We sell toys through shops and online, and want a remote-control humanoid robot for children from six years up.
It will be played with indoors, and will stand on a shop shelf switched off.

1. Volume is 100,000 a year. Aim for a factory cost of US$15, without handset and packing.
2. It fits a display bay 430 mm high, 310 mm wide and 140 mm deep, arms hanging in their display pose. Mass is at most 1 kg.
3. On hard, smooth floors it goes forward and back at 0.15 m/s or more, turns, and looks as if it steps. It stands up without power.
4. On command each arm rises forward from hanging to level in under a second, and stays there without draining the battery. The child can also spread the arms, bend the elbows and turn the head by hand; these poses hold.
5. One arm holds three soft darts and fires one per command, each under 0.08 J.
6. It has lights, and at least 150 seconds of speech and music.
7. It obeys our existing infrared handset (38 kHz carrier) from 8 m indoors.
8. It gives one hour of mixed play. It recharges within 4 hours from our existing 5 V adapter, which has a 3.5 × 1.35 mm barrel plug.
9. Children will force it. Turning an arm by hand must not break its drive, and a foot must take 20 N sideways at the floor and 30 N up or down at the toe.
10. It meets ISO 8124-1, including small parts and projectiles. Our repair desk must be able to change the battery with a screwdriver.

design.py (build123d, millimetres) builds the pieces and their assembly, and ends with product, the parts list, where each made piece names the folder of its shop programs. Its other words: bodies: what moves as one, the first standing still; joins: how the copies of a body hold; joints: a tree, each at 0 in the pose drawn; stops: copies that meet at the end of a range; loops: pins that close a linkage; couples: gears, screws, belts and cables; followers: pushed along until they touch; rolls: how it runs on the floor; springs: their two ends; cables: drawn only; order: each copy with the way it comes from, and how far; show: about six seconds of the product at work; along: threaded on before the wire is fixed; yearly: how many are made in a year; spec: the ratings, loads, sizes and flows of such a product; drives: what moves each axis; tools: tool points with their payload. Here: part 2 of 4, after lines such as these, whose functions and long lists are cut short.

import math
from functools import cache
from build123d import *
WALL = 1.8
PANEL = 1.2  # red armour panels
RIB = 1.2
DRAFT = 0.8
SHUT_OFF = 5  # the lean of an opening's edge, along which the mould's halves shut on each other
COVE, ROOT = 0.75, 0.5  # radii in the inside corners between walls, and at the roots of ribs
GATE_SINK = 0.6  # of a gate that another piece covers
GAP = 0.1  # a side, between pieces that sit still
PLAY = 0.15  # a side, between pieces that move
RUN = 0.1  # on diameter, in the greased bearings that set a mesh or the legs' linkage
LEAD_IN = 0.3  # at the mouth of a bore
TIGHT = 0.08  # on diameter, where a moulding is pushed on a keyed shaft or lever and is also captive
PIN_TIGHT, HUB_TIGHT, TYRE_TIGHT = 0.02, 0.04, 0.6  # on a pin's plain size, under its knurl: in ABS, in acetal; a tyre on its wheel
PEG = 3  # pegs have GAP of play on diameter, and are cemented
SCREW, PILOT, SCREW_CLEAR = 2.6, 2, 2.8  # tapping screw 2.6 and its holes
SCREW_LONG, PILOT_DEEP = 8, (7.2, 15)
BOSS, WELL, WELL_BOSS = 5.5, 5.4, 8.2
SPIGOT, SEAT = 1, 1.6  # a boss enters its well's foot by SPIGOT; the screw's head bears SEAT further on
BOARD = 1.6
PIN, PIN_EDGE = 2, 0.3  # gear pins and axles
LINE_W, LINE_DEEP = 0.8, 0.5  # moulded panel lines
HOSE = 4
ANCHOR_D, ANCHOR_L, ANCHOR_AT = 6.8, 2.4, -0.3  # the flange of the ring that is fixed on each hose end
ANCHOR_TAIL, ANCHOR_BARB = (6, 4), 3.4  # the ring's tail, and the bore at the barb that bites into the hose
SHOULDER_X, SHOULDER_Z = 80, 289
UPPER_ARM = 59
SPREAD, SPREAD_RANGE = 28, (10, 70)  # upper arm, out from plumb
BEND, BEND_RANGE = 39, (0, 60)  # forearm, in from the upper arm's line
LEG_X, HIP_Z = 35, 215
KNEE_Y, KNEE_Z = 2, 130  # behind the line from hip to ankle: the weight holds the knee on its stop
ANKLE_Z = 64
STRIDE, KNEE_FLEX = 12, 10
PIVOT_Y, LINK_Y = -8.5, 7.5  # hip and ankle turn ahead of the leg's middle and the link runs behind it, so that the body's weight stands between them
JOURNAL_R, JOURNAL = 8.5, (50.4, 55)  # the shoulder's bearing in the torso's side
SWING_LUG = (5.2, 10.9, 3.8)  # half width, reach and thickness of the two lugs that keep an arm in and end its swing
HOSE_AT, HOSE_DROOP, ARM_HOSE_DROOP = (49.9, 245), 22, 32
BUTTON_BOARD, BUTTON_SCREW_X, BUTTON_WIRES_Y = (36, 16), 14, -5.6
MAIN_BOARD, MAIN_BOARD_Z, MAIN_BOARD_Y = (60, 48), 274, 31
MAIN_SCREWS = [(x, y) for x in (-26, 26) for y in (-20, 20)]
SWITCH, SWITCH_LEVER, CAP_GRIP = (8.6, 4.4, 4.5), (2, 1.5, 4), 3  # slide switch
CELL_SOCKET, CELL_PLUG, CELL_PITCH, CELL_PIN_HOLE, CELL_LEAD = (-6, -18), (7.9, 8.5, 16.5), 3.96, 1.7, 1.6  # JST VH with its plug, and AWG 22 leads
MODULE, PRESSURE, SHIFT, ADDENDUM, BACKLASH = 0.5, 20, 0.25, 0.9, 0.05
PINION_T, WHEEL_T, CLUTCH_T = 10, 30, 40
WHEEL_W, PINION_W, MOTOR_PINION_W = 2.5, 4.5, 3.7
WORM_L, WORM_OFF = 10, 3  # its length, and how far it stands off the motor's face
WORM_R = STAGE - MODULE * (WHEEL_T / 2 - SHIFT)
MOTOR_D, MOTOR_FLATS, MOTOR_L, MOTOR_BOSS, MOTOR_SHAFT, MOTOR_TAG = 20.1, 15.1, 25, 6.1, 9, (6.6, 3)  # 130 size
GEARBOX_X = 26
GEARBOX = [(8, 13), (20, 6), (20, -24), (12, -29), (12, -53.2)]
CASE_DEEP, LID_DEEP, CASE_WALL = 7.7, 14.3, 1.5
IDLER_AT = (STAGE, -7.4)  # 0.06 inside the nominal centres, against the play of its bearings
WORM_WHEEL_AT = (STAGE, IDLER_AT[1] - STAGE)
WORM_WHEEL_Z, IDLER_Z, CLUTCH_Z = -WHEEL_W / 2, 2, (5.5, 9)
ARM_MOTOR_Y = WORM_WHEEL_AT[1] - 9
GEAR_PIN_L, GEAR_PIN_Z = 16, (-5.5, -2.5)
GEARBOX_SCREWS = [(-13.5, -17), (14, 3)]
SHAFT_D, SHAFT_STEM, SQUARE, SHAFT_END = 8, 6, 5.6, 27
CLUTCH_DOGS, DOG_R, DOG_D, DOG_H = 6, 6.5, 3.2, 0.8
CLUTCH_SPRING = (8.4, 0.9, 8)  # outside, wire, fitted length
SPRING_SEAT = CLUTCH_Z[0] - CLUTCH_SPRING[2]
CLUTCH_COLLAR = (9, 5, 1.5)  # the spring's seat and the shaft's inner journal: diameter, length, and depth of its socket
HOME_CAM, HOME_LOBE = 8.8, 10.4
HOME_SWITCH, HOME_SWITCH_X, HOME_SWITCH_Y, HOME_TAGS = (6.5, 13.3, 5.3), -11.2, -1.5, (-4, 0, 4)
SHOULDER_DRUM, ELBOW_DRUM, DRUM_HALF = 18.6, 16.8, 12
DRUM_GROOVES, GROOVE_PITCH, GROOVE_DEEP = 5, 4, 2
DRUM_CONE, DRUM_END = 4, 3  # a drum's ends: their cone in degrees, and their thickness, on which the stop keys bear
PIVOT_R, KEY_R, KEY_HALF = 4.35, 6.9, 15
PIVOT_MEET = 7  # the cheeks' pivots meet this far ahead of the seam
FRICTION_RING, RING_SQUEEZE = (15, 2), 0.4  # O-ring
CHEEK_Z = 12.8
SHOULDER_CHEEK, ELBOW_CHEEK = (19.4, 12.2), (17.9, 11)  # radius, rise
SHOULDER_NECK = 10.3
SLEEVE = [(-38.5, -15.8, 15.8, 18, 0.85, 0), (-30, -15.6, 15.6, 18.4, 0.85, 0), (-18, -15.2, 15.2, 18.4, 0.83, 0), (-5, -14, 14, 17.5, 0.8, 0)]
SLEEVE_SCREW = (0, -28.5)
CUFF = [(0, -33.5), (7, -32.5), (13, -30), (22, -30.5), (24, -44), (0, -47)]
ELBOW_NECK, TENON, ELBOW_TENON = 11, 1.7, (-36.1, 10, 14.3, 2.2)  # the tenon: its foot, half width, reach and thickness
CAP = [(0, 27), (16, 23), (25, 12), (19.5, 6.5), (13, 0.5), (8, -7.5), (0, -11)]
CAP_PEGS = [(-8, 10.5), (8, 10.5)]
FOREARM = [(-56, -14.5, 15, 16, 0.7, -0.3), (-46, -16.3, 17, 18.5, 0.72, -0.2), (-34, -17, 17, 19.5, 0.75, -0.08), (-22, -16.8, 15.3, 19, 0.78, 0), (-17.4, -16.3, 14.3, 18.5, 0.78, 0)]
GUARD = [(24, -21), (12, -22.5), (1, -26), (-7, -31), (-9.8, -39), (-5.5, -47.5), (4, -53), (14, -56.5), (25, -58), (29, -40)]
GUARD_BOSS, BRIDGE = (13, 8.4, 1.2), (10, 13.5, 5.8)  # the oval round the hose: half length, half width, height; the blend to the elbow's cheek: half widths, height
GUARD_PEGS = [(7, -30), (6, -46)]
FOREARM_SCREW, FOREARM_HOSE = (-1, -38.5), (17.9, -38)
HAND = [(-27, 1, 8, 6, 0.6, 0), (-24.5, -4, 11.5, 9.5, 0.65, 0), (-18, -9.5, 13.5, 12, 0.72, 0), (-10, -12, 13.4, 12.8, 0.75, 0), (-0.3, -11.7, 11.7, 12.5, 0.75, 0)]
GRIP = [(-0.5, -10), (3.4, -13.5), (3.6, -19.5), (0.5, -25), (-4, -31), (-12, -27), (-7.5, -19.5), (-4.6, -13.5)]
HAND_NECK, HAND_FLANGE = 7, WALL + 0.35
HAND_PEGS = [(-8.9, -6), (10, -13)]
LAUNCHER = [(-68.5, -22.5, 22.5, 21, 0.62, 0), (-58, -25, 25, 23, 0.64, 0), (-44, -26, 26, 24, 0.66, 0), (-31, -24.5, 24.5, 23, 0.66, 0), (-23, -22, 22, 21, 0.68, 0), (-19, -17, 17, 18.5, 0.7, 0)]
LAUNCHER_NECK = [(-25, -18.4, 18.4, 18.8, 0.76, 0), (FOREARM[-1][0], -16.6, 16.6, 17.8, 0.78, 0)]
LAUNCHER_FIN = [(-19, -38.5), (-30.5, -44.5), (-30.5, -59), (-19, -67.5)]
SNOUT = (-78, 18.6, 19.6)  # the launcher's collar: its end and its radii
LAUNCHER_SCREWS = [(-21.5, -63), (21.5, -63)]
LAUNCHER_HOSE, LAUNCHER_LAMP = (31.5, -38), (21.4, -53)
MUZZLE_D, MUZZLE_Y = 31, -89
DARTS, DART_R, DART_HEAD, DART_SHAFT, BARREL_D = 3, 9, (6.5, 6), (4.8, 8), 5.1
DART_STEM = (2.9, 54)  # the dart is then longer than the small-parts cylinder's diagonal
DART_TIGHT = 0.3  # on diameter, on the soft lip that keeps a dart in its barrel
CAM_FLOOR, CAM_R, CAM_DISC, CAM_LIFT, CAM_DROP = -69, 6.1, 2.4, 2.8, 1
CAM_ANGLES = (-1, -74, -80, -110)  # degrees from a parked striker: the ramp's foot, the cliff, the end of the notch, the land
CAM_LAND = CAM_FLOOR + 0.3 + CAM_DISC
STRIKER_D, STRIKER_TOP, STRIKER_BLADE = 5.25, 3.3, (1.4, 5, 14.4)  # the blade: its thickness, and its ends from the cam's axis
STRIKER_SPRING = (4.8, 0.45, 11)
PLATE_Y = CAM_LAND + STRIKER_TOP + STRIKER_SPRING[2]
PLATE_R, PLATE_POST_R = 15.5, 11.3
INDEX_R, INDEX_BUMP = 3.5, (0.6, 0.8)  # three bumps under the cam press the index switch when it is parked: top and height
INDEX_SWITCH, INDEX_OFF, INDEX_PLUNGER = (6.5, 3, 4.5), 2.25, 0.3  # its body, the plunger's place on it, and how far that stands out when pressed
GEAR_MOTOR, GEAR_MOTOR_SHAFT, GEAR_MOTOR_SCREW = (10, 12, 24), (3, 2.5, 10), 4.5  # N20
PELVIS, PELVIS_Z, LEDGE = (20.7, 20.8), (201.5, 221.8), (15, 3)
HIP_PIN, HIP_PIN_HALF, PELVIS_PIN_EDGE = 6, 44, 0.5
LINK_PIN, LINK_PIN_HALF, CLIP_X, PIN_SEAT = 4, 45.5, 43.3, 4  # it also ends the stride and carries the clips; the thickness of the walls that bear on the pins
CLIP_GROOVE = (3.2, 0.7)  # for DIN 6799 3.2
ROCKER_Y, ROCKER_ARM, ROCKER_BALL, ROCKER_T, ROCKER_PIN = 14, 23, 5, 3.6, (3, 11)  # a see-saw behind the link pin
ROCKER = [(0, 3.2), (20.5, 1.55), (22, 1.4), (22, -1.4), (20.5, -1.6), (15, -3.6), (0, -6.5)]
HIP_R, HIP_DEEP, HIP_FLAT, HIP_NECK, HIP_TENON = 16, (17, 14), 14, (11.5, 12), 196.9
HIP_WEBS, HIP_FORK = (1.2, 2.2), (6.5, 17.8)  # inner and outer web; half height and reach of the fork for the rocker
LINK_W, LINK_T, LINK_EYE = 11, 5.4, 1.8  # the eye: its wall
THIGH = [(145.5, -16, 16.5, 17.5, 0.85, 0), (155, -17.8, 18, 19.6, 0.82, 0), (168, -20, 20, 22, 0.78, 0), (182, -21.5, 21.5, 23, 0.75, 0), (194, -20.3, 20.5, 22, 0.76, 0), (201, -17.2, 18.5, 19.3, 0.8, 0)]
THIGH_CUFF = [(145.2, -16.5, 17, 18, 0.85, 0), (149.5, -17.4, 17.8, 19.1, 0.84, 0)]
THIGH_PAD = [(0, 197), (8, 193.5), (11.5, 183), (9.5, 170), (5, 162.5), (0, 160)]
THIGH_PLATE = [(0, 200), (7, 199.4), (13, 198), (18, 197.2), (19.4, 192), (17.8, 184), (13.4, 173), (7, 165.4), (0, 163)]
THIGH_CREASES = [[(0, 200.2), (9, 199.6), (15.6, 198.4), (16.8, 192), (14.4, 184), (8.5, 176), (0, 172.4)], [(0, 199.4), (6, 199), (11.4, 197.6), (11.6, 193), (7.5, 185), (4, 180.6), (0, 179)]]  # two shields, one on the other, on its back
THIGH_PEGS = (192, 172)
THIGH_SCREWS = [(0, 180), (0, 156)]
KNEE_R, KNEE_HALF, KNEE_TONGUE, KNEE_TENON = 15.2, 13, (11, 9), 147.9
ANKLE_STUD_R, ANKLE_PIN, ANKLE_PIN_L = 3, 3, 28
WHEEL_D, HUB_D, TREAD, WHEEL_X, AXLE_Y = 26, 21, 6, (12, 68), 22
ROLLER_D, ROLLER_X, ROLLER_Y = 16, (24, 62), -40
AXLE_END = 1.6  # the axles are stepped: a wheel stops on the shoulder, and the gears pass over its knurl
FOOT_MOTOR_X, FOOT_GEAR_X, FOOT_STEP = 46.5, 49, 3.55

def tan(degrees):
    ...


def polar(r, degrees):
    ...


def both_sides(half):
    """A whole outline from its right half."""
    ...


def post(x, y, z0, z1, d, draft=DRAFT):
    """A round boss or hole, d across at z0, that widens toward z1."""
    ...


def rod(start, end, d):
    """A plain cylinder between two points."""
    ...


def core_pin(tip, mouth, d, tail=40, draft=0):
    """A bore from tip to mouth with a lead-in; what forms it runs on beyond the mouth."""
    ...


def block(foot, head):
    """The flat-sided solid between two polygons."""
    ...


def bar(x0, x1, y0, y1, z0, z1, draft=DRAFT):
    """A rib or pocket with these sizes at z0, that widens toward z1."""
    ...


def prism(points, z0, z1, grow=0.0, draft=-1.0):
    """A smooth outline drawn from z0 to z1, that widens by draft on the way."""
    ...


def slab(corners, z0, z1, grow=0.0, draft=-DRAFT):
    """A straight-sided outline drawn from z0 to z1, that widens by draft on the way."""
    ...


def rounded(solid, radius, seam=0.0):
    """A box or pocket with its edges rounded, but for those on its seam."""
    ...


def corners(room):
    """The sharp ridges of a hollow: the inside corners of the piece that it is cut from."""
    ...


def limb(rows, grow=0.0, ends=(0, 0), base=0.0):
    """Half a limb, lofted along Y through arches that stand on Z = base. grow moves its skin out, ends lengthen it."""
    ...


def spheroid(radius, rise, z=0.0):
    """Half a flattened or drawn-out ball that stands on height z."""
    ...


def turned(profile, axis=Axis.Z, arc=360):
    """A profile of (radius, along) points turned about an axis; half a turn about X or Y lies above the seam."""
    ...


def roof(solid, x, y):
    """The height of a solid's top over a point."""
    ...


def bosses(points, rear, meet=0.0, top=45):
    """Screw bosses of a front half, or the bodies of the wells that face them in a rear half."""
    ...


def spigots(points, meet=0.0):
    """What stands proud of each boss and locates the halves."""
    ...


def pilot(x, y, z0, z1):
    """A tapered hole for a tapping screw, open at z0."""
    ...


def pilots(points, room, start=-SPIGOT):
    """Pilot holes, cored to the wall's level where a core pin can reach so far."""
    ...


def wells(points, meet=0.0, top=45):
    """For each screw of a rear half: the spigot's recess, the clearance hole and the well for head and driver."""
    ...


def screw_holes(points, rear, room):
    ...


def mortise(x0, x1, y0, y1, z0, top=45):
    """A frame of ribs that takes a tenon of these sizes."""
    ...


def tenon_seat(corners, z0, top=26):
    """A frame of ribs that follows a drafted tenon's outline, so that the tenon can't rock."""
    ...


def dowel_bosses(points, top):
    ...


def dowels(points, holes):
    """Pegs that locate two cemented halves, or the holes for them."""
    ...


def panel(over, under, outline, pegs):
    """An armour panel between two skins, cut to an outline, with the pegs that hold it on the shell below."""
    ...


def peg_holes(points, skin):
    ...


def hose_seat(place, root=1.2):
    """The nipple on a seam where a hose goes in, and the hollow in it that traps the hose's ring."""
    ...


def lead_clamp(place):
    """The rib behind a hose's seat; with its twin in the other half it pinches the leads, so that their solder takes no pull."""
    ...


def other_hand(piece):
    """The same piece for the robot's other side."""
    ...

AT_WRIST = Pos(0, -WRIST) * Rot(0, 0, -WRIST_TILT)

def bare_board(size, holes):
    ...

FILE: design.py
def make_switch_cap():
    """Pushed on the slide switch's lever; its flange keeps it behind the back's wall."""
    with BuildPart() as part:
        add([bar(-4, 4, -3, 3, 0, 4.3, -DRAFT), bar(-7, 7, -4.5, 4.5, 0, RIB, -DRAFT)])
        with Locations(*[(x, 0, 4.3) for x in (-2.4, 0, 2.4)]):
            Box(1, 5, 1)
        Box(SWITCH_LEVER[0] - TIGHT, SWITCH_LEVER[1], 2 * CAP_GRIP, mode=Mode.SUBTRACT)
    return part.part


def make_hose_ring():
    """The hose is pushed through the barb, which bites 0.3 into its wall, and is solvent-welded over the ring's whole length."""
    (tail, long), bore = ANCHOR_TAIL, HOSE / 2
    outside = [(tail / 2 - 0.04, -long), (tail / 2, 0), (ANCHOR_D / 2, 0), (ANCHOR_D / 2 - 0.03, ANCHOR_L)]
    inside = [(bore + LEAD_IN, ANCHOR_L), (bore, ANCHOR_L - LEAD_IN), (ANCHOR_BARB / 2, -long / 2), (bore - 0.04, -long / 2), (bore, -long)]
    with BuildPart() as part:
        with BuildSketch(Plane.XZ):
            Polygon(*outside, *inside, align=None)
        revolve(axis=Axis.Z)
    return part.part


def make_main_board():
    with BuildPart() as part:
        add(bare_board(MAIN_BOARD, MAIN_SCREWS))
        with Locations((*CELL_SOCKET, BOARD)), GridLocations(CELL_PITCH, 0, 2, 1):
            Hole(CELL_PIN_HOLE / 2)
    return part.part


def make_button_board():
    return bare_board(BUTTON_BOARD, [(s * BUTTON_SCREW_X, 0) for s in (1, -1)])


# ---------------------------------------------------------------- Gears and the shoulder's gearbox


@cache
def gear_face(teeth):
    """An involute wheel with a tooth on +X. Pinions are shifted out and wheels in."""
    shift, angle = SHIFT if teeth == PINION_T else -SHIFT, math.radians(PRESSURE)
    pitch = MODULE * teeth / 2
    base, tip, root = pitch * math.cos(angle), pitch + MODULE * (ADDENDUM + shift), pitch - MODULE * (1.25 - shift)

    def flank(r, tooth, side):
        roll = math.acos(min(base / r, 1))
        half = (math.pi / 2 + 2 * shift * math.tan(angle) - BACKLASH / MODULE) / teeth + math.tan(angle) - angle - math.tan(roll) + roll
        return polar(r, tooth * 360 / teeth + side * math.degrees(half))

    low = max(base, root) if base - root > 0.25 else root
    with BuildSketch() as face:
        with BuildLine():
            for k in range(teeth):
                for side in (-1, 1):
                    ThreePointArc(*[flank(r, k, side) for r in (low, (low + tip) / 2, tip)])
                    if low > root:
                        Line(flank(root, k, side), flank(low, k, side))
                Line(flank(tip, k, -1), flank(tip, k, 1))
                Line(flank(root, k, 1), flank(root, k + 1, -1))
        make_face()
    return face.sketch


def meshing(phase, teeth, toward, mate_teeth):
    """The angle at which a gear stands when it meshes with one at phase, and lies that way from it."""
    return toward + 180 - (180 - (toward - phase) * teeth) / mate_teeth


def gear(teeth, wide, bore):
    """Its bore has a lead-in at Z = 0, where the shaft enters."""
    with BuildPart() as part:
        extrude(gear_face(teeth), wide)
        add(core_pin((0, 0, wide), (0, 0, 0), bore), mode=Mode.SUBTRACT)
    return part.part


def make_compound_gear():
    """A wheel with a pinion on it; it runs free on a pin. All four gearboxes share it."""
    with BuildPart() as part:
        extrude(gear_face(WHEEL_T), WHEEL_W)
        extrude(Pos(0, 0, WHEEL_W) * gear_face(PINION_T), PINION_W)
        add(post(0, 0, 0, WHEEL_W + PINION_W, PIN + RUN, 0), mode=Mode.SUBTRACT)
    return part.part


def make_motor_pinion():
    return gear(PINION_T, MOTOR_PINION_W, PIN - HUB_TIGHT)


def make_axle_gear():
    return gear(WHEEL_T, FOOT_STEP - 0.1, PIN - HUB_TIGHT)


def worm_blank():
    """A right-hand worm of one start; at Z = 0 its groove is centred on +X."""
    lead, tip, root = math.pi * MODULE, WORM_R + MODULE * ADDENDUM, WORM_R - 1.2 * MODULE
    half = lambda r: lead / 4 + BACKLASH + (r - WORM_R) * tan(PRESSURE)  # the groove is wide enough for straight teeth
    with BuildPart() as groove:
        with BuildSketch(Plane.XZ):
            Polygon((root, -half(root)), (tip + 0.1, -half(tip + 0.1)), (tip + 0.1, half(tip + 0.1)), (root, half(root)), align=None)
        sweep(path=Edge.make_helix(lead, lead, WORM_R), is_frenet=True)
    with BuildPart() as part:
        add(post(0, 0, 0, WORM_L, 2 * tip, 0))
        for turn in range(-1, int(WORM_L / lead) + 2):
            add(Pos(0, 0, turn * lead) * groove.part, mode=Mode.SUBTRACT, clean=False)
    return part.part


def worm_bore():
    """Blind: the motor's shaft stops on its floor."""
    return core_pin((0, 0, WORM_L + WORM_OFF - MOTOR_SHAFT), (0, 0, WORM_L), PIN - HUB_TIGHT)


def make_worm():
    with BuildPart() as part:
        add(worm_blank(), clean=False)
        add(worm_bore(), mode=Mode.SUBTRACT, clean=False)
    return part.part


def dogs(z, grow=0.0):
    """The clutch's teeth: cones that ride out of their pockets under overload."""
    return [post(*polar(DOG_R, k * 360 / CLUTCH_DOGS), z - DOG_H - grow, z, DOG_D - 2 * DOG_H, 45) for k in range(CLUTCH_DOGS)]


def make_clutch_gear():
    wide = CLUTCH_Z[1] - CLUTCH_Z[0]
    with BuildPart() as part:
        add(gear(CLUTCH_T, wide, SHAFT_STEM + RUN))
        add(dogs(wide, 0.04), mode=Mode.SUBTRACT)
    return part.part


def make_output_shaft():
    """Stem for gear and spring, clutch flange with the home cam on its rim, journal, and the square that turns the arm."""
    foot, face, top = SPRING_SEAT - CLUTCH_COLLAR[2], CLUTCH_Z[1], LID_DEEP - PLAY
    journal = LID_DEEP + CASE_WALL + 2.2
    stem = [(0, foot), (SHAFT_STEM / 2 - 0.3, foot), (SHAFT_STEM / 2 - 0.1, foot + 0.4), (SHAFT_STEM / 2, CLUTCH_Z[0]), (SHAFT_STEM / 2, face)]
    cup = [(HOME_CAM, face), (HOME_CAM - 0.06, top - 0.5), (HOME_CAM - 1.5, top - 0.5), (HOME_CAM - 1.6, face + WALL), (SHAFT_D / 2 + 1, face + WALL)]
    with BuildPart() as part:
        with BuildSketch(Plane.XZ):
            Polygon(*stem, *cup, (SHAFT_D / 2 + 0.95, top), (SHAFT_D / 2, top), (SHAFT_D / 2 - 0.04, journal), (0, journal), align=None)
        revolve(axis=Axis.Z)
        add(dogs(face))
        add(slab([(-HOME_LOBE, -0.8), (-HOME_LOBE, 0.8), (1.4 - HOME_CAM, 4.4), (1.4 - HOME_CAM, -4.4)], face, top - 0.5, draft=-0.55))
        add(Rot(0, 0, 45) * bar(-SQUARE / 2 + 0.04, SQUARE / 2 - 0.04, -SQUARE / 2 + 0.04, SQUARE / 2 - 0.04, journal, SHAFT_END, -0.55))
        add([pilot(0, 0, foot, face - 1), post(0, 0, face + 0.8, SHAFT_END, 2.7)], mode=Mode.SUBTRACT)
    return part.part


def make_clutch_collar():
    """Screwed on the output shaft's stem: it seats the spring at Z = 0 and runs in the case's bearing."""
    (d, long, socket), stem = CLUTCH_COLLAR, SHAFT_STEM / 2 - 0.07
    outside = [(d / 2, 0), (d / 2 - 0.04, LEAD_IN - long), (d / 2 - LEAD_IN, -long)]
    inside = [(WELL / 2 + 0.03, -long), (WELL / 2, -socket - RIB), (SCREW_CLEAR / 2, -socket - RIB), (SCREW_CLEAR / 2, -socket), (stem, -socket), (stem + 0.02, -LEAD_IN), (stem + LEAD_IN, 0)]
    with BuildPart() as part:
        with BuildSketch(Plane.XZ):
            Polygon(*outside, *inside, align=None)
        revolve(axis=Axis.Z)
    return part.part


def gearbox_half(way):
    """The case (way -1) or the lid (way 1), with the motor's cradle and seats for the gear pins. The lid steps down over the motor."""
    outline, flats = both_sides(GEARBOX), MOTOR_FLATS / 2 + GAP
    deep = LID_DEEP if way > 0 else flats
    step = lambda y, z: bar(-30, 30, -60, ARM_MOTOR_Y + y + z * tan(DRAFT), z, 20)
    with BuildPart() as hollow:
        add(slab(outline, 0, way * deep, -CASE_WALL))
        add([step(1.4, flats), bar(-GEARBOX[1][0], 5.4, ARM_MOTOR_Y + 0.1, ARM_MOTOR_Y + 1.4, 0, way * deep)], mode=Mode.SUBTRACT)  # and the motor's front wall
        fillet([edge for edge in corners(hollow) if abs(edge.center().Z) > GAP], COVE)
        for (x, y), z in zip((WORM_WHEEL_AT, IDLER_AT), (WORM_WHEEL_Z, IDLER_Z)):
            add(post(x, y, z - PLAY if way < 0 else z + WHEEL_W + PINION_W + PLAY, way * (deep + 0.5), 3.8, 1), mode=Mode.SUBTRACT)
    with BuildPart() as part:
        add(rounded(slab(outline, 0, way * (deep + CASE_WALL)), 2 * COVE))
        add(rounded(step(1.4 - CASE_WALL, flats + CASE_WALL), COVE), mode=Mode.SUBTRACT)
        add(hollow, mode=Mode.SUBTRACT)
        add(rod((0, ARM_MOTOR_Y + 3, 0), (0, GEARBOX[-1][1] - 2, 0), MOTOR_BOSS + 2 * GAP), mode=Mode.SUBTRACT)
        add(bar(-8, 8, GEARBOX[-1][1] - 2, ARM_MOTOR_Y - MOTOR_L + 1, 0, way * 1.5, 0), mode=Mode.SUBTRACT)  # for its terminals
    return part.part


def gear_pin_holes(play):
    return [post(x, y, z - play, z + GEAR_PIN_L + play, PIN + (GAP if play else GAP / 2), 0) for (x, y), z in zip((WORM_WHEEL_AT, IDLER_AT), GEAR_PIN_Z)]


def make_gear_case():
    floor, mouth = -MOTOR_FLATS / 2 - GAP, (0, 0, SPRING_SEAT - 1)
    switch_floor = LID_DEEP - HOME_SWITCH[2] - GAP
    with BuildPart() as part:
        add(gearbox_half(-1))
        add(post(*IDLER_AT, IDLER_Z - PLAY, floor - 0.5, 3.8, 1))
        add([post(x, y, LID_DEEP, floor - 0.5, 2 * SCREW) for x, y in GEARBOX_SCREWS])
        add([bar(HOME_SWITCH_X - 5, HOME_SWITCH_X - 1, y - RIB / 2, y + RIB / 2, switch_floor, floor - 0.5, 0.55) for y in (HOME_SWITCH_Y - 3.5, HOME_SWITCH_Y + 3.5)])  # the home switch stands on these
        add(post(*mouth, floor - 0.5, CLUTCH_COLLAR[0] + 2 * CASE_WALL, 1))  # the output shaft's inner bearing
        add(core_pin((0, 0, floor), mouth, CLUTCH_COLLAR[0] + RUN, 1, 0.5), mode=Mode.SUBTRACT)
        add(gear_pin_holes(0) + [pilot(x, y, LID_DEEP, LID_DEEP - PILOT_DEEP[1]) for x, y in GEARBOX_SCREWS], mode=Mode.SUBTRACT)
    return part.part


def make_gear_lid():
    top, half = LID_DEEP + CASE_WALL, HOME_SWITCH[1] / 2 + GAP
    back, wall = HOME_SWITCH_X - HOME_SWITCH[0] - GAP, GEARBOX[1][0]
    pocket = [(CASE_WALL - wall, HOME_SWITCH_X + 1.1, half, half + RIB), (HOME_SWITCH_X + GAP, HOME_SWITCH_X + 1.1, 5.6, half + RIB), (CASE_WALL - wall, back, 0, half + RIB)]
    with BuildPart() as part:
        add(gearbox_half(1))
        add(post(0, 0, top - 0.5, top + 1.4, SHAFT_D + 3.4, -1))
        add([bar(x0, x1, HOME_SWITCH_Y + s * y0, HOME_SWITCH_Y + s * y1, LID_DEEP - 2.8, LID_DEEP + GAP, 0) for x0, x1, y0, y1 in pocket for s in (1, -1)])  # for the home switch
        add(gear_pin_holes(0.2) + [core_pin((0, 0, top + 3), (0, 0, LID_DEEP), SHAFT_D + RUN, 1)] + [post(x, y, LID_DEEP - 1, top + 1, SCREW_CLEAR, 0) for x, y in GEARBOX_SCREWS], mode=Mode.SUBTRACT)
        add([bar(-wall - 2, back + 1, HOME_SWITCH_Y + y - 1, HOME_SWITCH_Y + y + 1, 0, LID_DEEP - 1.8, -DRAFT) for y in HOME_TAGS], mode=Mode.SUBTRACT)  # for its tags
    return part.part


def coil(outside, wire, length):
    with BuildPart() as part:
        with BuildSketch():
            Circle(outside / 2)
            Circle(outside / 2 - wire, mode=Mode.SUBTRACT)
        extrude(amount=length)
    return part.part


def make_clutch_spring():
    return coil(*CLUTCH_SPRING)


# ---------------------------------------------------------------- Arms


def drum_face(r, half=DRUM_HALF):
    """How far a drum's conical end stands from its middle, at a radius."""
    return half - (r - 9) * tan(DRUM_CONE)


def ring_seat(half=DRUM_HALF):
    """How far the friction ring's seat stands from a drum's middle."""
    return drum_face(sum(FRICTION_RING) / 2, half) + FRICTION_RING[1] - RING_SQUEEZE


def thrust_face(seat, half=DRUM_HALF):
    """The face of the ring that stands against a drum's end: the friction ring's seat, or the plain thrust face opposite."""
    bore, lip = FRICTION_RING[0] / 2, half + 0.6
    if seat:
        return [(KEY_R - 0.2, lip), (bore, lip), (bore, ring_seat(half)), (bore + 2.2, ring_seat(half))]
    return [(KEY_R - 0.2, lip), (bore - 0.1, lip), (bore, drum_face(bore, half)), (bore + 1.9, drum_face(bore + 1.9, half))]


def drum(radius, half, axis):
    """Half of a ribbed drum, and the room in it."""
    side = [(0, drum_face(0, half)), (radius - 0.6, drum_face(radius - 0.6, half)), (radius, drum_face(radius, half) - 0.7)]
    pitch = GROOVE_PITCH * half / DRUM_HALF
    grooves = []
    for k in range(DRUM_GROOVES):
        at = pitch * (DRUM_GROOVES // 2 - k)
        grooves += [(radius, at + 1.2), (radius - GROOVE_DEEP, at + 0.7), (radius - GROOVE_DEEP, at - 0.7), (radius, at - 1.2)]
    inner = radius - GROOVE_DEEP - 1.3
    room = [(0, drum_face(0, half) - DRUM_END), (inner, drum_face(inner, half) - DRUM_END)]
    return turned(side + grooves + [(r, -a) for r, a in side[::-1]], axis, 180), turned(room + [(r, -a) for r, a in room[::-1]], axis, 180)


def sector(radius, middle, half):
    with BuildSketch() as face:
        with BuildLine():
            Polyline(polar(radius, middle - half), (0, 0), polar(radius, middle + half))
            ThreePointArc(*[polar(radius, middle + way * half) for way in (-1, 0, 1)])
        make_face()
    return face.sketch


def keyhole(travel, play=PLAY):
    """The bore in a drum's ends, along Z, with the two sectors in which the cheeks' keys travel; their ends are the stops."""
    with BuildPart() as part:
        with BuildSketch(Plane.XY.offset(-20)):
            Circle(PIVOT_R + play)
            add([sector(KEY_R + 0.3, middle, travel / 2 + KEY_HALF) for middle in (0, 180)])
        extrude(amount=40)
    return part.part


def keys(angle, z0, z1):
    """The two keys that run in a keyhole's sectors."""
    outline = ((3.4, -1), (KEY_R, -1), (KEY_R, 0), (KEY_R, 1), (3.4, 1))
    return [slab([polar(r, middle + way * KEY_HALF) for r, way in outline], z0, z1, -0.02, 0.55) for middle in (angle, angle + 180)]


def arm_drum(radius, travel, neck, neck_room):
    """Half of an arm's drum: its axis is Y, its neck points to -X. Two of the same, turned about X, are cemented together."""
    skin, room = drum(radius, DRUM_HALF, Axis.Y)
    x, y, peg = radius - GROOVE_DEEP - 3.4, 4.6, PEG - 0.6
    with BuildPart() as hollow:
        add([room, neck_room])
        add([post(x, s * y, 0, radius, peg + 2.4) for s in (1, -1)], mode=Mode.SUBTRACT)
    with BuildPart() as part:
        add([skin, *neck])
        add(hollow, mode=Mode.SUBTRACT)
        add(post(x, y, -2.8, 0, peg - GAP, 0))
        add([Rot(90, 0, 0) * keyhole(travel), post(x, -y, 0, 5, peg, 0)], mode=Mode.SUBTRACT)
    return part.part


def make_shoulder_drum():
    """Its journal runs in the torso's side, and takes the output shaft's square. Each half has one lug behind the bearing."""
    inner, outer = (x - SHOULDER_X for x in JOURNAL)
    half, reach, thick = SWING_LUG
    end, socket = inner - thick, GEARBOX_X + SHAFT_END - SHOULDER_X
    neck = [(0, -14), (SHOULDER_NECK, -14), (SHOULDER_NECK, outer + 0.4), (JOURNAL_R, outer + PLAY), (JOURNAL_R, end + 0.2), (0, end - 0.2)]
    lug = turned([(JOURNAL_R - 1, inner - PLAY + 0.05), (reach, inner - PLAY - 0.1), (reach, end + 0.6), (JOURNAL_R - 1, end + 0.4)], Axis.X, 180) & bar(end - 1, inner, -half, half, 0, reach + 1, -0.55)
    room = turned([(0, -10), (JOURNAL_R - 1.2, -10), (JOURNAL_R - 1.2, socket + 0.7), (0, socket)], Axis.X, 180)
    across = SQUARE / math.sqrt(2) + 0.02
    with BuildPart() as part:
        add(arm_drum(SHOULDER_DRUM, SPREAD_RANGE[1] - SPREAD_RANGE[0], [turned(neck, Axis.X, 180), lug], room))
        add(block(*([(x, -across, 0), (x, across, 0), (x, 0, across)] for x in (end - 2, socket + 2))), mode=Mode.SUBTRACT)
    return part.part


def make_elbow_drum():
    """Its square neck ends in a tenon that is trapped in the upper arm."""
    foot, half, reach, thick = ELBOW_TENON
    start = -UPPER_ARM - foot
    neck = [bar(start - thick + 0.2, -9, -ELBOW_NECK, ELBOW_NECK, 0, ELBOW_NECK, -1), bar(start - thick, start, -reach, reach, 0, half, -0.55)]
    room = bar(start - 4, -8, WALL - ELBOW_NECK, ELBOW_NECK - WALL, 0, ELBOW_NECK - WALL, -1)
    return arm_drum(ELBOW_DRUM, BEND_RANGE[1] - BEND_RANGE[0], neck, room)


def cheek(size, grow=0.0):
    return spheroid(size[0] + grow, size[1] + grow, CHEEK_Z)


def hub(size, key_at, rear):
    """What a cheek carries inside: its pivot, its keys, and a thrust ring (front) or the friction ring's seat (rear)."""
    radius, rise = (v - WALL / 2 for v in size)
    under = lambda r: (r, CHEEK_Z + rise * math.sqrt(1 - (r / radius) ** 2))
    thrust = thrust_face(seat=rear)
    if rear:
        pivot = [(0, -PIVOT_MEET), (WELL_BOSS / 2 - 0.05, -PIVOT_MEET)]
    else:
        pivot = [(0, PIVOT_MEET), (WELL_BOSS / 2 - 0.5, PIVOT_MEET), (PIVOT_R - 0.05, PIVOT_MEET + 1)]
    with BuildPart() as part:
        add(Rot(0, 0, 120) * turned(pivot + [under(PIVOT_R + 0.16), under(0)]))
        add(Rot(0, 0, 120) * turned(thrust + [under(thrust[-1][0] + 0.2), under(KEY_R - 0.4)]))
        add(keys(key_at, DRUM_HALF - DRUM_END, under(KEY_R)[1] + 0.3))
        if not rear:
            add(spigots([(0, 0)], PIVOT_MEET))
    return part.part


def pivot_hole(rear, room):
    return wells([(0, 0)], -PIVOT_MEET) if rear else pilots([(0, 0)], room, PIVOT_MEET - SPIGOT)


@cache
def upper_arm(rear):
    """Half of an upper arm; X points away from the body."""
    foot, half, _, thick = ELBOW_TENON
    screws = [SLEEVE_SCREW]
    with BuildPart() as hollow:
        add([limb(SLEEVE, -WALL, (-WALL, -WALL), -1), cheek(SHOULDER_CHEEK, -WALL)])
        room = hollow.part
        add(bosses(screws, rear) + [mortise(-half - GAP, half + GAP, foot - GAP, foot + thick + GAP, ELBOW_NECK + PLAY, 22)], mode=Mode.SUBTRACT)
        add([bar(x - wide, x + wide, foot + thick + 0.5, SLEEVE_SCREW[1], ELBOW_NECK + PLAY, 22) for x, wide in ((-7.5, 0.7), (0, 2.5), (7.5, 0.7))], mode=Mode.SUBTRACT)  # these back the mortise
    with BuildPart() as part:
        add([limb(SLEEVE), cheek(SHOULDER_CHEEK)])
        add(limb(SLEEVE, 0.6, (0.3, 0)) & prism(both_sides(CUFF), -1, 25))
        add(hollow, mode=Mode.SUBTRACT)
        add([post(0, 0, CHEEK_Z, -1, 2 * SHOULDER_CHEEK[0] + 0.2), bar(-ELBOW_NECK - GAP, ELBOW_NECK + GAP, SLEEVE[0][0] - 2, foot + 0.3, ELBOW_NECK + GAP, -1)], mode=Mode.SUBTRACT)
        add([hub(SHOULDER_CHEEK, -sum(SPREAD_RANGE) / 2, rear)] + ([] if rear else spigots(screws)))
        add(screw_holes(screws, rear, room) + pivot_hole(rear, room) + [post(x, y, CHEEK_Z + 5, 30, PEG, 0) for x, y in CAP_PEGS], mode=Mode.SUBTRACT)
    return part.part


def make_left_arm_front():
    return upper_arm(rear=False)


def make_right_arm_front():
    return other_hand(upper_arm(rear=False))


def make_right_arm_back():
    return upper_arm(rear=True)


def make_left_arm_back():
    return other_hand(upper_arm(rear=True))


@cache
def make_shoulder_cap():
    return panel(cheek(SHOULDER_CHEEK, GAP + PANEL), cheek(SHOULDER_CHEEK, GAP), prism(both_sides(CAP), CHEEK_Z - 1, 30), CAP_PEGS)


def make_rear_shoulder_cap():
    with BuildPart() as part:
        add(make_shoulder_cap())
        add(post(0, 0, 20, 30, WELL + 0.5, 0), mode=Mode.SUBTRACT)
    return part.part


def arm_hose_place(point):
    return Pos(*point) * Rot(0, 0, -ARM_HOSE_DROOP)


def forearm(rear, rows, screws, hose, outside=(), inside=(), cuts=()):
    """Half of a forearm, with the elbow's cheek on a bridge; X points away from the body."""
    top, (nipple, hose_way) = FOREARM[-1][0], hose_seat(arm_hose_place(hose), 3.6)
    waist, flare, high = BRIDGE
    bridge = Pos(0, 0, CHEEK_Z) * limb([(top - 4, -waist, waist, high - 0.8, 0.88, 0), (top + 0.5, -waist, waist, high - 0.4, 0.88, 0), (-9, -flare, flare, high, 0.7, 0)])
    with BuildPart() as hollow:
        add([limb(rows, -WALL, (-WALL, -WALL), -1), cheek(ELBOW_CHEEK, -WALL), bar(-8.2, 8.2, top - 4, -9, -1, CHEEK_Z + 2.8, -1), *inside])
        room = hollow.part
        add(bosses(screws, rear) + [lead_clamp(arm_hose_place(hose))], mode=Mode.SUBTRACT)
    with BuildPart() as part:
        add([limb(rows), cheek(ELBOW_CHEEK), bridge, nipple, *outside])
        add(hollow, mode=Mode.SUBTRACT)
        add([hose_way, bar(-10.2, 10.2, top - 2.6, -9, CHEEK_Z, -1, SHUT_OFF), *cuts], mode=Mode.SUBTRACT)
        add([hub(ELBOW_CHEEK, sum(BEND_RANGE) / 2 - 90, rear)] + ([] if rear else spigots(screws)))
        add(screw_holes(screws, rear, room) + pivot_hole(rear, room), mode=Mode.SUBTRACT)
    return part.part


def left_forearm(rear):
    wrist = AT_WRIST * bar(-HAND_NECK - GAP, HAND_NECK + GAP, -3, 3, HAND_NECK + GAP, -1)
    return forearm(rear, FOREARM, [FOREARM_SCREW], FOREARM_HOSE, cuts=[wrist, *peg_holes(GUARD_PEGS, limb(FOREARM))])


def make_forearm_front():
    return left_forearm(rear=False)


def make_forearm_back():
    return other_hand(left_forearm(rear=True))

@cache
def make_guard_front():
    """The red armour on the left forearm."""
    long, wide, proud = GUARD_BOSS
    with BuildPart() as boss:
        with BuildSketch(Plane.YZ):
            with Locations((FOREARM_HOSE[1], -1)):
                Ellipse(long, wide + 1)
        extrude(amount=30)
        add(limb(FOREARM, GAP + PANEL + proud), mode=Mode.INTERSECT)
    with BuildPart() as part:
        add(panel(limb(FOREARM, GAP + PANEL) + boss.part, limb(FOREARM, GAP, (1, 1), -1), prism(GUARD, -1, 25), GUARD_PEGS))
        add(rod((12, FOREARM_HOSE[1] + 0.4, 0), (25, FOREARM_HOSE[1] + 0.4, 0), 11.6), mode=Mode.SUBTRACT)
    return part.part


def make_guard_back():
    with BuildPart() as part:
        add(make_guard_front())
        add(post(*FOREARM_SCREW, 15, 30, WELL + 0.5, 0), mode=Mode.SUBTRACT)
        mirror(about=Plane.YZ, mode=Mode.REPLACE)
    return part.part


def hand(rear):
    """Half of the lit claw, about the middle of the wrist."""
    thin, flange = 1.5, HAND_FLANGE
    with BuildPart() as hollow:
        add(limb(HAND, -thin, (-thin, -thin), -1))
        add(prism(GRIP, -2, 16, thin, 1), mode=Mode.SUBTRACT)
        add(bar(thin - HAND_NECK, HAND_NECK - thin, -3, flange + TENON - thin, -1, HAND_NECK - thin, -1))
        add(dowel_bosses(HAND_PEGS, 14), mode=Mode.SUBTRACT)
    with BuildPart() as part:
        add(limb(HAND))
        add(prism(GRIP, -2, 16, 0, 1), mode=Mode.SUBTRACT)
        add([bar(-HAND_NECK, HAND_NECK, -2, flange + 1, 0, HAND_NECK, -1), bar(-HAND_NECK - 2, HAND_NECK + 2, flange, flange + TENON, 0, HAND_NECK + 1.5, -0.55)])
        add(hollow, mode=Mode.SUBTRACT)
        add(rod((0, 0, 0), (0, 6, 0), 3.1), mode=Mode.SUBTRACT)  # takes a 3 mm lamp
        add(dowels(HAND_PEGS, rear), mode=Mode.SUBTRACT if rear else Mode.ADD)
    return part.part


def make_hand_front():
    return hand(rear=False)


def make_hand_back():
    return other_hand(hand(rear=True))


def launcher(rear):
    end, tip_r, root_r = SNOUT
    bore, groove, body_end = MUZZLE_D / 2 + PLAY, MUZZLE_D / 2 + 1.65, LAUNCHER[0][0]
    hose_x, hose_y = LAUNCHER_HOSE
    outside = [turned([(0, end - 1.4), (tip_r + 0.6, end + 0.3), (tip_r + 0.7, end + 1.7), (tip_r + 0.2, end + 2.4), (root_r, body_end + 1), (0, body_end + 1)], Axis.Y, 180), limb(LAUNCHER_NECK)]
    outside += [bar(20, hose_x - 0.8, hose_y - 8, hose_y + 8, 0, 7, -6), slab(LAUNCHER_FIN, 0, 7, draft=-8), bar(20, 27.8, LAUNCHER_LAMP[1] - 4.2, hose_y, 0, 4.2, -6)]
    outside += [post(x, y, 9, 0, WELL_BOSS + 0.3, 1) for x, y in LAUNCHER_SCREWS]
    inside = [bar(19, hose_x - 0.8 - WALL, hose_y - 6.2, hose_y + 6.2, -1, 5.2, -6), bar(-28.7, -19, -58, -46, -1, 5.2, -8), limb(LAUNCHER_NECK, -WALL, (1, -WALL), -1)]
    seat = [(0, end - 3), (bore, end - 3), (bore, end + 1.5), (groove, end + 1.7), (groove, end + 3.5), (bore + 0.3, end + 3.7), (bore + 0.3, body_end + 3), (0, body_end + 3)]
    muzzle_seat = turned(seat, Axis.Y, 180) & bar(-20, 20, end - 5, body_end + 5, -1, bore + 0.5, 0)  # its flat keys the muzzle
    lamp = rod((LAUNCHER_LAMP[0] - 3, LAUNCHER_LAMP[1], 0), (30, LAUNCHER_LAMP[1], 0), 5.1)  # takes a 5 mm lamp
    return forearm(rear, LAUNCHER, LAUNCHER_SCREWS, LAUNCHER_HOSE, outside, inside, [muzzle_seat, lamp])


def make_launcher_front():
    return other_hand(launcher(rear=False))


def make_launcher_back():
    return launcher(rear=True)


# The launcher's works stand along Z, with heights measured from the elbow; +Y is the rear
BARRELS = [90 + k * 360 / DARTS for k in range(DARTS)]
PLATE_POSTS = [polar(PLATE_POST_R, a + 180 / DARTS) for a in BARRELS]
DART_SHOULDER = MUZZLE_Y + DART_SHAFT[1]
INDEX_ANGLE, INDEX_TOP = BARRELS[0] + 180 / DARTS, CAM_LAND - CAM_DISC - INDEX_BUMP[1] - INDEX_PLUNGER
MOTOR_SEAT = 1.4  # under the heads of the M1.6 x 3 screws, which then engage one diameter


def barrel():
    """The barrel on +X, and what is cut from it: the bore, narrowest at the dart's shoulder, and the slots for the striker's blade."""
    (thick, _, tip), top = STRIKER_BLADE, PLATE_Y - GAP
    slot = thick / 2 + GAP
    solid = [post(DART_R, 0, top, MUZZLE_Y + 1, BARREL_D + 2.6, 0.55), bar(DART_R, tip + 0.3, -slot - RIB, slot + RIB, top, MUZZLE_Y + 1, 0.55)]
    cuts = [post(DART_R, 0, DART_SHOULDER, z, BARREL_D, 0.55) for z in (MUZZLE_Y, PLATE_Y)]
    cuts += [bar(DART_R, tip + 2, -slot, slot, CAM_LAND - CAM_DROP, PLATE_Y, 0.55), bar(0, DART_R, -1.8, 1.8, CAM_FLOOR, PLATE_Y, 0.55)]
    return solid, cuts


def index_seat():
    """The pocket for the index switch under the cam, tied to two barrels; its leads leave by the slot."""
    long, wide, high = INDEX_SWITCH
    near, far = (INDEX_R - INDEX_OFF + s * (long / 2 + 0.05) for s in (-1, 1))
    half, top = wide / 2 + 0.05, INDEX_TOP - 0.5
    solid = [bar(near - RIB, far + RIB, -half - RIB, half + RIB, top, MUZZLE_Y + 1, 0.55), bar(far - 0.8, far + 0.8, -4.6, 4.6, top - 1, MUZZLE_Y + 1, 0.55)]
    return solid, [bar(near, far, -half, half, INDEX_TOP - high, top, 0.55), bar(near + 0.6, far + 2.4, -0.9, 0.9, INDEX_TOP - high - 8, top, 0.55)]


def make_muzzle():
    """Three barrels reach up to the motor plate, and guide darts, strikers and springs."""
    placed = [(Rot(0, 0, a), barrel()) for a in BARRELS] + [(Rot(0, 0, INDEX_ANGLE), index_seat())]
    r, flange = MUZZLE_D / 2, SNOUT[0] + 1.8
    cup = [(0, MUZZLE_Y), (r - 0.9, MUZZLE_Y), (r - 0.15, MUZZLE_Y + 0.7), (r, flange), (r + 1.5, flange), (r + 1.5, flange + 1.6), (r - 1.5, flange + 1.6), (r - 1.7, MUZZLE_Y + WALL), (0, MUZZLE_Y + WALL)]
    with BuildPart() as part:
        with BuildSketch(Plane.XZ):
            Polygon(*cup, align=None)
        revolve(axis=Axis.Z)
        with Locations((0, 0, flange)):
            Box(2 * (r + 1.5 - GATE_SINK), 2 * r + 1.1, 60, mode=Mode.INTERSECT)  # flats on the flange: two key it, and two sink the gate
        add([place * solid for place, (solids, _) in placed for solid in solids] + [post(x, y, CAM_FLOOR, MUZZLE_Y + 1, BOSS) for x, y in PLATE_POSTS])
        add([post(x, y, CAM_FLOOR, CAM_FLOOR + SPIGOT, BOSS - 1.2, 0) for x, y in PLATE_POSTS])
        add([place * cut for place, (_, cuts) in placed for cut in cuts] + [post(0, 0, CAM_FLOOR, PLATE_Y, 2 * CAM_R + 0.5, 0.55)], mode=Mode.SUBTRACT)
        add([pilot(x, y, CAM_FLOOR + SPIGOT, CAM_FLOOR + SPIGOT - PILOT_DEEP[1]) for x, y in PLATE_POSTS], mode=Mode.SUBTRACT)
    return part.part


def make_motor_plate():
    """Carries the gear motor and seats the strikers' springs. The darts' stems pass through it, beside the motor."""
    top = PLATE_Y + WALL
    with BuildPart() as part:
        add([post(0, 0, PLATE_Y, top, 2 * PLATE_R, 0)] + [post(x, y, CAM_FLOOR, PLATE_Y, WELL_BOSS - 0.4) for x, y in PLATE_POSTS])
        add(wells(PLATE_POSTS, CAM_FLOOR, top + 1), mode=Mode.SUBTRACT)
        with BuildSketch(Plane.XY.offset(PLATE_Y)):
            Circle(2.1)  # for the N20's boss, and its two M1.6 screws
            with Locations((GEAR_MOTOR_SCREW, 0), (-GEAR_MOTOR_SCREW, 0)):
                Circle(0.9)
        extrude(amount=WALL, mode=Mode.SUBTRACT)
        add([core_pin((*polar(DART_R, a), top), (*polar(DART_R, a), PLATE_Y), DART_STEM[0] + 0.1, 0.5) for a in BARRELS], mode=Mode.SUBTRACT)
        add([post(s * GEAR_MOTOR_SCREW, 0, PLATE_Y, top - MOTOR_SEAT, 3.6, 0) for s in (1, -1)], mode=Mode.SUBTRACT)
    return part.part


def make_striker():
    """A sleeve round the dart's stem, that strikes its shoulder. Z = 0 is the underside of the blade, whose inner end rides on the cam with a narrow nose.

    The blade's outer end runs in a slot, 5.4 from the sleeve's axis, and takes the ramp's twist; it lands on the slot's floor and spares the nose the blow.
    """
    (thick, inner, outer), nose = STRIKER_BLADE, DART_SHOULDER + GAP - CAM_LAND
    with BuildPart() as blade:
        add(bar(inner - DART_R, outer - DART_R, -thick / 2, thick / 2, STRIKER_TOP, 0, -0.55))
        with BuildSketch(Plane.YZ):
            Polygon((-thick, 0), (thick / 2 - 0.35, 0), (-thick, (1.5 * thick - 0.35) * tan(35)), align=None)
        extrude(amount=-DART_R, mode=Mode.SUBTRACT)
    with BuildPart() as part:
        add([post(0, 0, STRIKER_TOP, nose, STRIKER_D, -0.55), blade.part])
        add(post(0, 0, nose, STRIKER_TOP, DART_STEM[0] + 2 * PLAY, 0.55), mode=Mode.SUBTRACT)
    return part.part


def make_striker_spring():
    return coil(*STRIKER_SPRING)


def make_cam():
    """Turning anticlockwise it lifts each striker, drops it into a notch so that it drives its dart out, and parks it on the land.

    Both ramps rise at under 25 degrees where the nose rides. They are greased (friction 0.1); a striker would jam only above 0.35.
    """
    shaft, flat, long = GEAR_MOTOR_SHAFT
    lift, cliff, notch, land = CAM_ANGLES
    hub_top, bore, deep = PLATE_Y - 1.8 - CAM_LAND, long - WALL - 1.4, CAM_DROP + 0.2

    def wedge(stations, floor, lean):
        walls = [[(*polar(r, a), z) for r, z in ((4.2 - lean, floor), (CAM_R + 1, floor), (CAM_R + 1, high), (4.2, high))] for a, high in stations]
        return Solid.make_loft([Wire.make_polygon(wall) for wall in walls])

    with BuildPart() as part:
        add(post(0, 0, -CAM_DISC, 0, 2 * CAM_R + 1, 0))
        add(wedge([(lift + (cliff - lift) * k / 8, CAM_LIFT * k / 8) for k in range(-1, 9)], -1, 0.1))
        add([wedge([(cliff + (notch - cliff) * k / 2, -deep) for k in range(3)], 1, 0), wedge([(notch + (land - notch) * k / 2, -deep * (1 - k / 2)) for k in range(3)], 1, 0)], mode=Mode.SUBTRACT)
        add(post(0, 0, -CAM_DISC, CAM_LIFT + 1, 2 * CAM_R, -0.55), mode=Mode.INTERSECT)
        add(post(0, 0, hub_top, 0, shaft + 2.2, 1))
        add([post(*polar(INDEX_R, INDEX_ANGLE - a), -CAM_DISC - INDEX_BUMP[1], -CAM_DISC, INDEX_BUMP[0], 60) for a in BARRELS])
        with BuildSketch(Plane.XY.offset(hub_top)):
            Circle((shaft - TIGHT) / 2)  # D bore for the N20's shaft
            with Locations((0, flat - shaft / 2)):
                Rectangle(shaft, shaft, align=(Align.CENTER, Align.MIN), mode=Mode.SUBTRACT)
        extrude(amount=-bore, mode=Mode.SUBTRACT)
        add(post(0, 0, hub_top - bore, 0, 1.8, -1), mode=Mode.SUBTRACT)
    return part.part


def make_dart():
    """Z = 0 is the muzzle's face. The soft lip behind the head holds in the barrel's mouth with about 2 N; the stem reaches far up the forearm."""
    (head, nose), (shaft, long), (stem, reach) = DART_HEAD, DART_SHAFT, DART_STEM
    band, end = (BARREL_D + DART_TIGHT) / 2 + long * tan(0.55), stem / 2 - reach * tan(0.55)
    front = [(0, -1.5), (1.5, -1.5), (1.9, -nose), (head / 2 - 0.5, -nose), (head / 2 - 0.05, 0.5 - nose), (head / 2, 0), (band, 0), (band - 0.02, 0.4)]
    rear = [(shaft / 2 + 0.07, 1), (shaft / 2, long), (stem / 2, long), (end, long + reach - 0.4), (end - 0.3, long + reach), (0, long + reach)]
    with BuildPart() as part:
        with BuildSketch(Plane.XZ):
            Polygon(*front, *rear, align=None)
        revolve(axis=Axis.Z)
    return part.part


# ---------------------------------------------------------------- Pelvis and legs


def pelvis_blank():
    """Open below, where the rocker goes in between two cheeks. Its ledges are trapped in the torso."""
    (half, deep), (low, top) = PELVIS, PELVIS_Z
    under, ahead, behind = top - WALL, ROCKER_Y - ROCKER_T / 2 - 0.2, ROCKER_Y + ROCKER_T / 2 + 0.2
    with BuildPart() as room:
        add(bar(WALL + 0.3 - half, half - WALL - 0.3, WALL + 0.3 - deep, deep - WALL - 0.3, under, low - 1, 0.55))
        add([bar(s * (half - PIN_SEAT), s * (half - 1), PIVOT_Y - 5, ahead + 1, HIP_Z - 5.5, under + 0.5) for s in (1, -1)], mode=Mode.SUBTRACT)  # the pins' seats
        fillet([edge for edge in corners(room) if edge.center().Z > HIP_Z - 5], COVE)
    with BuildPart() as part:
        add([bar(-half, half, -deep, deep, under, low, -0.55), bar(-half, half, -deep, deep, under, top, 0), bar(-LEDGE[0], LEDGE[0], -deep - LEDGE[1], deep + LEDGE[1], under, top, 0)])
        add(room, mode=Mode.SUBTRACT)
        with BuildSketch(Plane.XZ):
            with Locations((0, low + 36)):
                Circle(36)
        extrude(amount=30, both=True, mode=Mode.INTERSECT)
        add([bar(-4, 4, y0, y1, HIP_Z - 4, under + 0.5, 0.55) for y0, y1 in ((LINK_Y + LINK_PIN / 2 + 0.4, ahead), (behind, deep - 1))])  # the rocker's cheeks
        add([bar(s * 9, s * half, ahead - WALL, behind + WALL, top, top + 2.2, -1) for s in (1, -1)])  # hoods over its arms
        add([bar(s * 10.8, s * (half + 2), ahead - GAP, behind + GAP, top + 0.4, low - 1, 0.55) for s in (1, -1)], mode=Mode.SUBTRACT)
    return part.part


def pelvis_pins():
    return [core_pin((-25, y, HIP_Z), (PELVIS[0], y, HIP_Z), d - PIN_TIGHT) for y, d in ((PIVOT_Y, HIP_PIN), (LINK_Y, LINK_PIN))]


def rocker_pin_hole():
    return core_pin((0, LINK_Y + LINK_PIN / 2 + 0.2, HIP_Z), (0, PELVIS[1], HIP_Z), ROCKER_PIN[0] - PIN_TIGHT)


def make_pelvis():
    with BuildPart() as part:
        add(pelvis_blank())
        add(pelvis_pins() + [rocker_pin_hole()], mode=Mode.SUBTRACT)
    return part.part


def make_rocker():
    """Its ball ends sit in forks of the hip drums, 22.5 behind the hip pin, so that one leg goes back as the other goes forward."""
    with BuildPart() as part:
        for s in (1, -1):
            add(slab(both_sides(ROCKER), 0, s * ROCKER_T / 2, draft=-1))
        with Locations((ROCKER_ARM, 0), (-ROCKER_ARM, 0)):
            Sphere(ROCKER_BALL / 2)
        add([core_pin((0, 0, 0), (0, 0, s * ROCKER_T / 2), ROCKER_PIN[0] + RUN) for s in (1, -1)], mode=Mode.SUBTRACT)
    return part.part


def make_link_pin():
    """Along Z, with a groove for a DIN 6799 3.2 clip near each end."""
    r, end, edge = LINK_PIN / 2, LINK_PIN_HALF, PELVIS_PIN_EDGE
    half = [(0, end), (r - edge, end), (r, end - edge), (r, CLIP_X + CLIP_GROOVE[1]), (CLIP_GROOVE[0] / 2, CLIP_X + CLIP_GROOVE[1]), (CLIP_GROOVE[0] / 2, CLIP_X), (r, CLIP_X)]
    with BuildPart() as part:
        with BuildSketch(Plane.XZ):
            Polygon(*half, *[(x, -z) for x, z in half[::-1]], align=None)
        revolve(axis=Axis.Z)
    return part.part


def wire_pin(length, d=PIN, edge=PIN_EDGE):
    with BuildPart() as part:
        Cylinder(d / 2, length, align=(Align.CENTER, Align.CENTER, Align.MIN))
        chamfer(part.edges().filter_by(GeomType.CIRCLE), edge)
    return part.part


def make_hip_pin():
    return wire_pin(2 * HIP_PIN_HALF, HIP_PIN, PELVIS_PIN_EDGE)


def make_rocker_pin():
    """Its tip stops on the link pin."""
    return wire_pin(ROCKER_PIN[1], ROCKER_PIN[0])


def make_ankle_pin():
    return wire_pin(ANKLE_PIN_L, ANKLE_PIN)


def axle_profile(seats):
    """(radius, along) of an axle whose ends are stepped down for two wheels."""
    r, length = AXLE_END / 2, seats[1] + TREAD - seats[0]
    half = [(0, 0), (r - PIN_EDGE, 0), (r, PIN_EDGE), (r, TREAD), (PIN / 2, TREAD)]
    return half + [(x, length - z) for x, z in half[::-1]]


def axle(seats):
    with BuildPart() as part:
        with BuildSketch(Plane.XZ):
            Polygon(*axle_profile(seats), align=None)
        revolve(axis=Axis.Z)
    return part.part


def make_drive_axle():
    return axle(WHEEL_X)


def make_roller_axle():
    return axle(ROLLER_X)


def hip_outline(inset):
    """The drum seen from the front: round, with a flat toward the pelvis and another on the thigh."""
    with BuildSketch() as face:
        Circle(HIP_R - inset)
        Rectangle(HIP_FLAT, HIP_FLAT, align=Align.MAX)
        with Locations((inset - HIP_FLAT, inset + THIGH[-1][0] + 0.4 - HIP_Z)):
            Rectangle(40, 40, align=Align.MIN, mode=Mode.INTERSECT)
    return face.sketch


@cache
def hip_drum_blank():
    """The left one: a cup, open to the rear, whose neck ends in tenons. Two webs guide the link."""
    (front, rear), (half, neck_front), thin = HIP_DEEP, HIP_NECK, 1.6
    foot, web = HIP_TENON - HIP_Z, LINK_W / 2 + 0.25
    with BuildPart() as hollow:
        extrude(Pos(0, 0, -rear) * hip_outline(thin), rear + front - 3 - thin, taper=0.55)
        add(bar(thin - half, half - thin, foot - 4, -9, -rear, neck_front - thin, -0.55))
        add([bar(s * (web + 0.1), s * (web + 0.1 + thick), -8, 20, 1 - rear, front, 0.55) for s, thick in zip((-1, 1), HIP_WEBS)], mode=Mode.SUBTRACT)
        add(bar(-HIP_FLAT, PIN_SEAT - HIP_FLAT - 0.3, -7.4, 7.4, -rear, front, 0.55), mode=Mode.SUBTRACT)  # bears on the pins
    with BuildPart() as part:
        extrude(Pos(0, 0, -rear) * hip_outline(0), rear + front - 3, taper=0.55)
        add([bar(-half, half, foot - 1.5, -9, -rear, neck_front, -0.55), bar(-half - 1.5, half + 1.5, foot - 0.1, foot + TENON + 0.1, -rear, neck_front - 3, -0.55)])
        extrude(Pos(0, 0, front - 3) * hip_outline(1), 1.2, taper=35)  # the stepped face
        extrude(Pos(0, 0, front - 3) * hip_outline(3.6), 2.6, taper=12)
        add(hollow, mode=Mode.SUBTRACT)
        add(bar(0.1 - HIP_FLAT, PIN_SEAT - HIP_FLAT - 0.4, -HIP_FORK[0], HIP_FORK[0], -rear, -HIP_FORK[1], -0.55))
        add(bar(-10.9, -7.6, 8, 20, 1.5, -rear - 1), mode=Mode.SUBTRACT)  # for the foot's lead
    return part.part


def hip_drum_pins():
    """From the inner side: the hip's bore, the slot whose ends stop the stride on the link pin, and the fork's slot for the rocker."""
    base, through = LINK_Y - PIVOT_Y, LINK_W / 2 + HIP_WEBS[1] + 1.5
    short = math.degrees(GAP / base)
    with BuildPart() as slot:
        with BuildSketch(Plane.YZ.offset(-50)):
            with BuildLine() as path:
                CenterArc((0, -PIVOT_Y), base, -90 - STRIDE + short, 2 * (STRIDE - short))
            SlotArc(path.edge(), LINK_PIN + 2 * GAP)
        extrude(amount=50 + through)
    with BuildPart() as fork:
        with BuildSketch(Plane.YZ.offset(-50)):
            with Locations((0, -ROCKER_Y - 2)):
                RectangleRounded(ROCKER_BALL + RUN, ROCKER_BALL + 4.6, 0.5)
        extrude(amount=50 + PIN_SEAT - HIP_FLAT + 0.5)
    return [core_pin((through, 0, -PIVOT_Y), (0.2 - HIP_FLAT, 0, -PIVOT_Y), HIP_PIN + RUN), slot.part, fork.part]


@cache
def make_left_hip_drum():
    with BuildPart() as part:
        add(hip_drum_blank())
        add(hip_drum_pins(), mode=Mode.SUBTRACT)
    return part.part


def make_right_hip_drum():
    return other_hand(make_left_hip_drum())


def make_leg_link():
    """An I-beam from the pelvis to the ankle block; with the leg it makes a parallelogram."""
    eyes, groove = ((ANKLE_Z, ANKLE_PIN), (HIP_Z, LINK_PIN)), LINK_T / 2 - WALL
    with BuildPart() as part:
        for end in (LINK_W / 2, -LINK_W / 2):
            add([bar(-LINK_T / 2, LINK_T / 2, ANKLE_Z, HIP_Z, 0, end, -0.55)] + [post(0, z, 0, end, d + 2 * LINK_EYE, -1) for z, d in eyes])
        add([bar(-groove, groove, ANKLE_Z + 4, HIP_Z - 4.5, s, s * LINK_W, 0.55) for s in (1, -1)], mode=Mode.SUBTRACT)
        add([post(0, z, 0, end, d + RUN, 0.55) for z, d in eyes for end in (LINK_W, -LINK_W)], mode=Mode.SUBTRACT)
    return part.part


@cache
def thigh_skin(grow=0.0):
    return limb(THIGH, grow)


@cache
def thigh(inner):
    """Half of a thigh. The tenons of hip drum and knee block are trapped in its ends, and cemented in the outer half."""
    low, top = THIGH[0][0], THIGH[-1][0]
    (neck, neck_front), rear, (tongue, deep) = HIP_NECK, HIP_DEEP[1], KNEE_TONGUE
    room = limb(THIGH, -WALL, (-WALL, -WALL), -1)
    hip_taper, knee_taper = (rear + neck_front - 3) * tan(0.55), deep * tan(0.55)
    hip = [(rear, HIP_TENON - 0.1), (rear, HIP_TENON + TENON + 0.1), (3 - neck_front, HIP_TENON + TENON + 0.1 - hip_taper), (3 - neck_front, HIP_TENON - 0.1 + hip_taper)]
    knee = [(KNEE_Y + x, y) for x, y in both_sides([(0, KNEE_TENON + TENON), (deep, KNEE_TENON + TENON - knee_taper), (deep, KNEE_TENON + knee_taper), (0, KNEE_TENON)])]
    with BuildPart() as hollow:
        add(room)
        add(bosses(THIGH_SCREWS, inner), mode=Mode.SUBTRACT)
        add([tenon_seat(hip, neck + GAP), tenon_seat(knee, tongue + GAP)], mode=Mode.SUBTRACT)
        add(bar(-2.5, 2.5, KNEE_TENON + TENON + 0.6, THIGH_SCREWS[1][1], tongue + GAP, 26), mode=Mode.SUBTRACT)
    with BuildPart() as part:
        add([thigh_skin(), limb(THIGH_CUFF)])
        add(thigh_skin(1.1) & prism(both_sides(THIGH_PAD), 10, 30))
        add([thigh_skin(k * LINE_DEEP) & Rot(0, 90, 0) * prism(both_sides(outline), 10, 30) for k, outline in enumerate(THIGH_CREASES, 1)])
        add(hollow, mode=Mode.SUBTRACT)
        add([bar(-neck_front - GAP, rear + GAP, top - 3, top + 2, neck + GAP, -1), bar(KNEE_Y - deep - GAP, KNEE_Y + deep, low - 2, low + 2.5, tongue + GAP, -1)], mode=Mode.SUBTRACT)
        add([bar(KNEE_Y + deep - 1, 25, low - 2, low + 4.5, tongue - 1, -1, 8)] + [rod((-25, z, 0), (-12, z, 0), PEG + GAP) for z in THIGH_PEGS], mode=Mode.SUBTRACT)
        if not inner:
            add(spigots(THIGH_SCREWS))
        add(screw_holes(THIGH_SCREWS, inner, room), mode=Mode.SUBTRACT)
    return part.part


def make_left_thigh_outer():
    return thigh(inner=False)


def make_right_thigh_outer():
    return other_hand(thigh(inner=False))


def make_right_thigh_inner():
    return thigh(inner=True)


def make_left_thigh_inner():
    return other_hand(thigh(inner=True))


def make_thigh_plate():
    """The red shield on the front of the thigh; its pegs sit in the seam."""
    facing = Rot(0, -90, 0)
    under = thigh_skin(GAP)
    pegs = [rod((-roof(Rot(0, 90, 0) * under, 0.01, z) + 4, z, 0), (-30, z, 0), PEG) for z in THIGH_PEGS]
    with BuildPart() as part:
        add(thigh_skin(GAP + PANEL))
        add(facing * prism(both_sides(THIGH_PLATE), 0, 30), mode=Mode.INTERSECT)
        add(under.cut(*pegs), mode=Mode.SUBTRACT)
        mirror(about=Plane.XY)
    return part.part
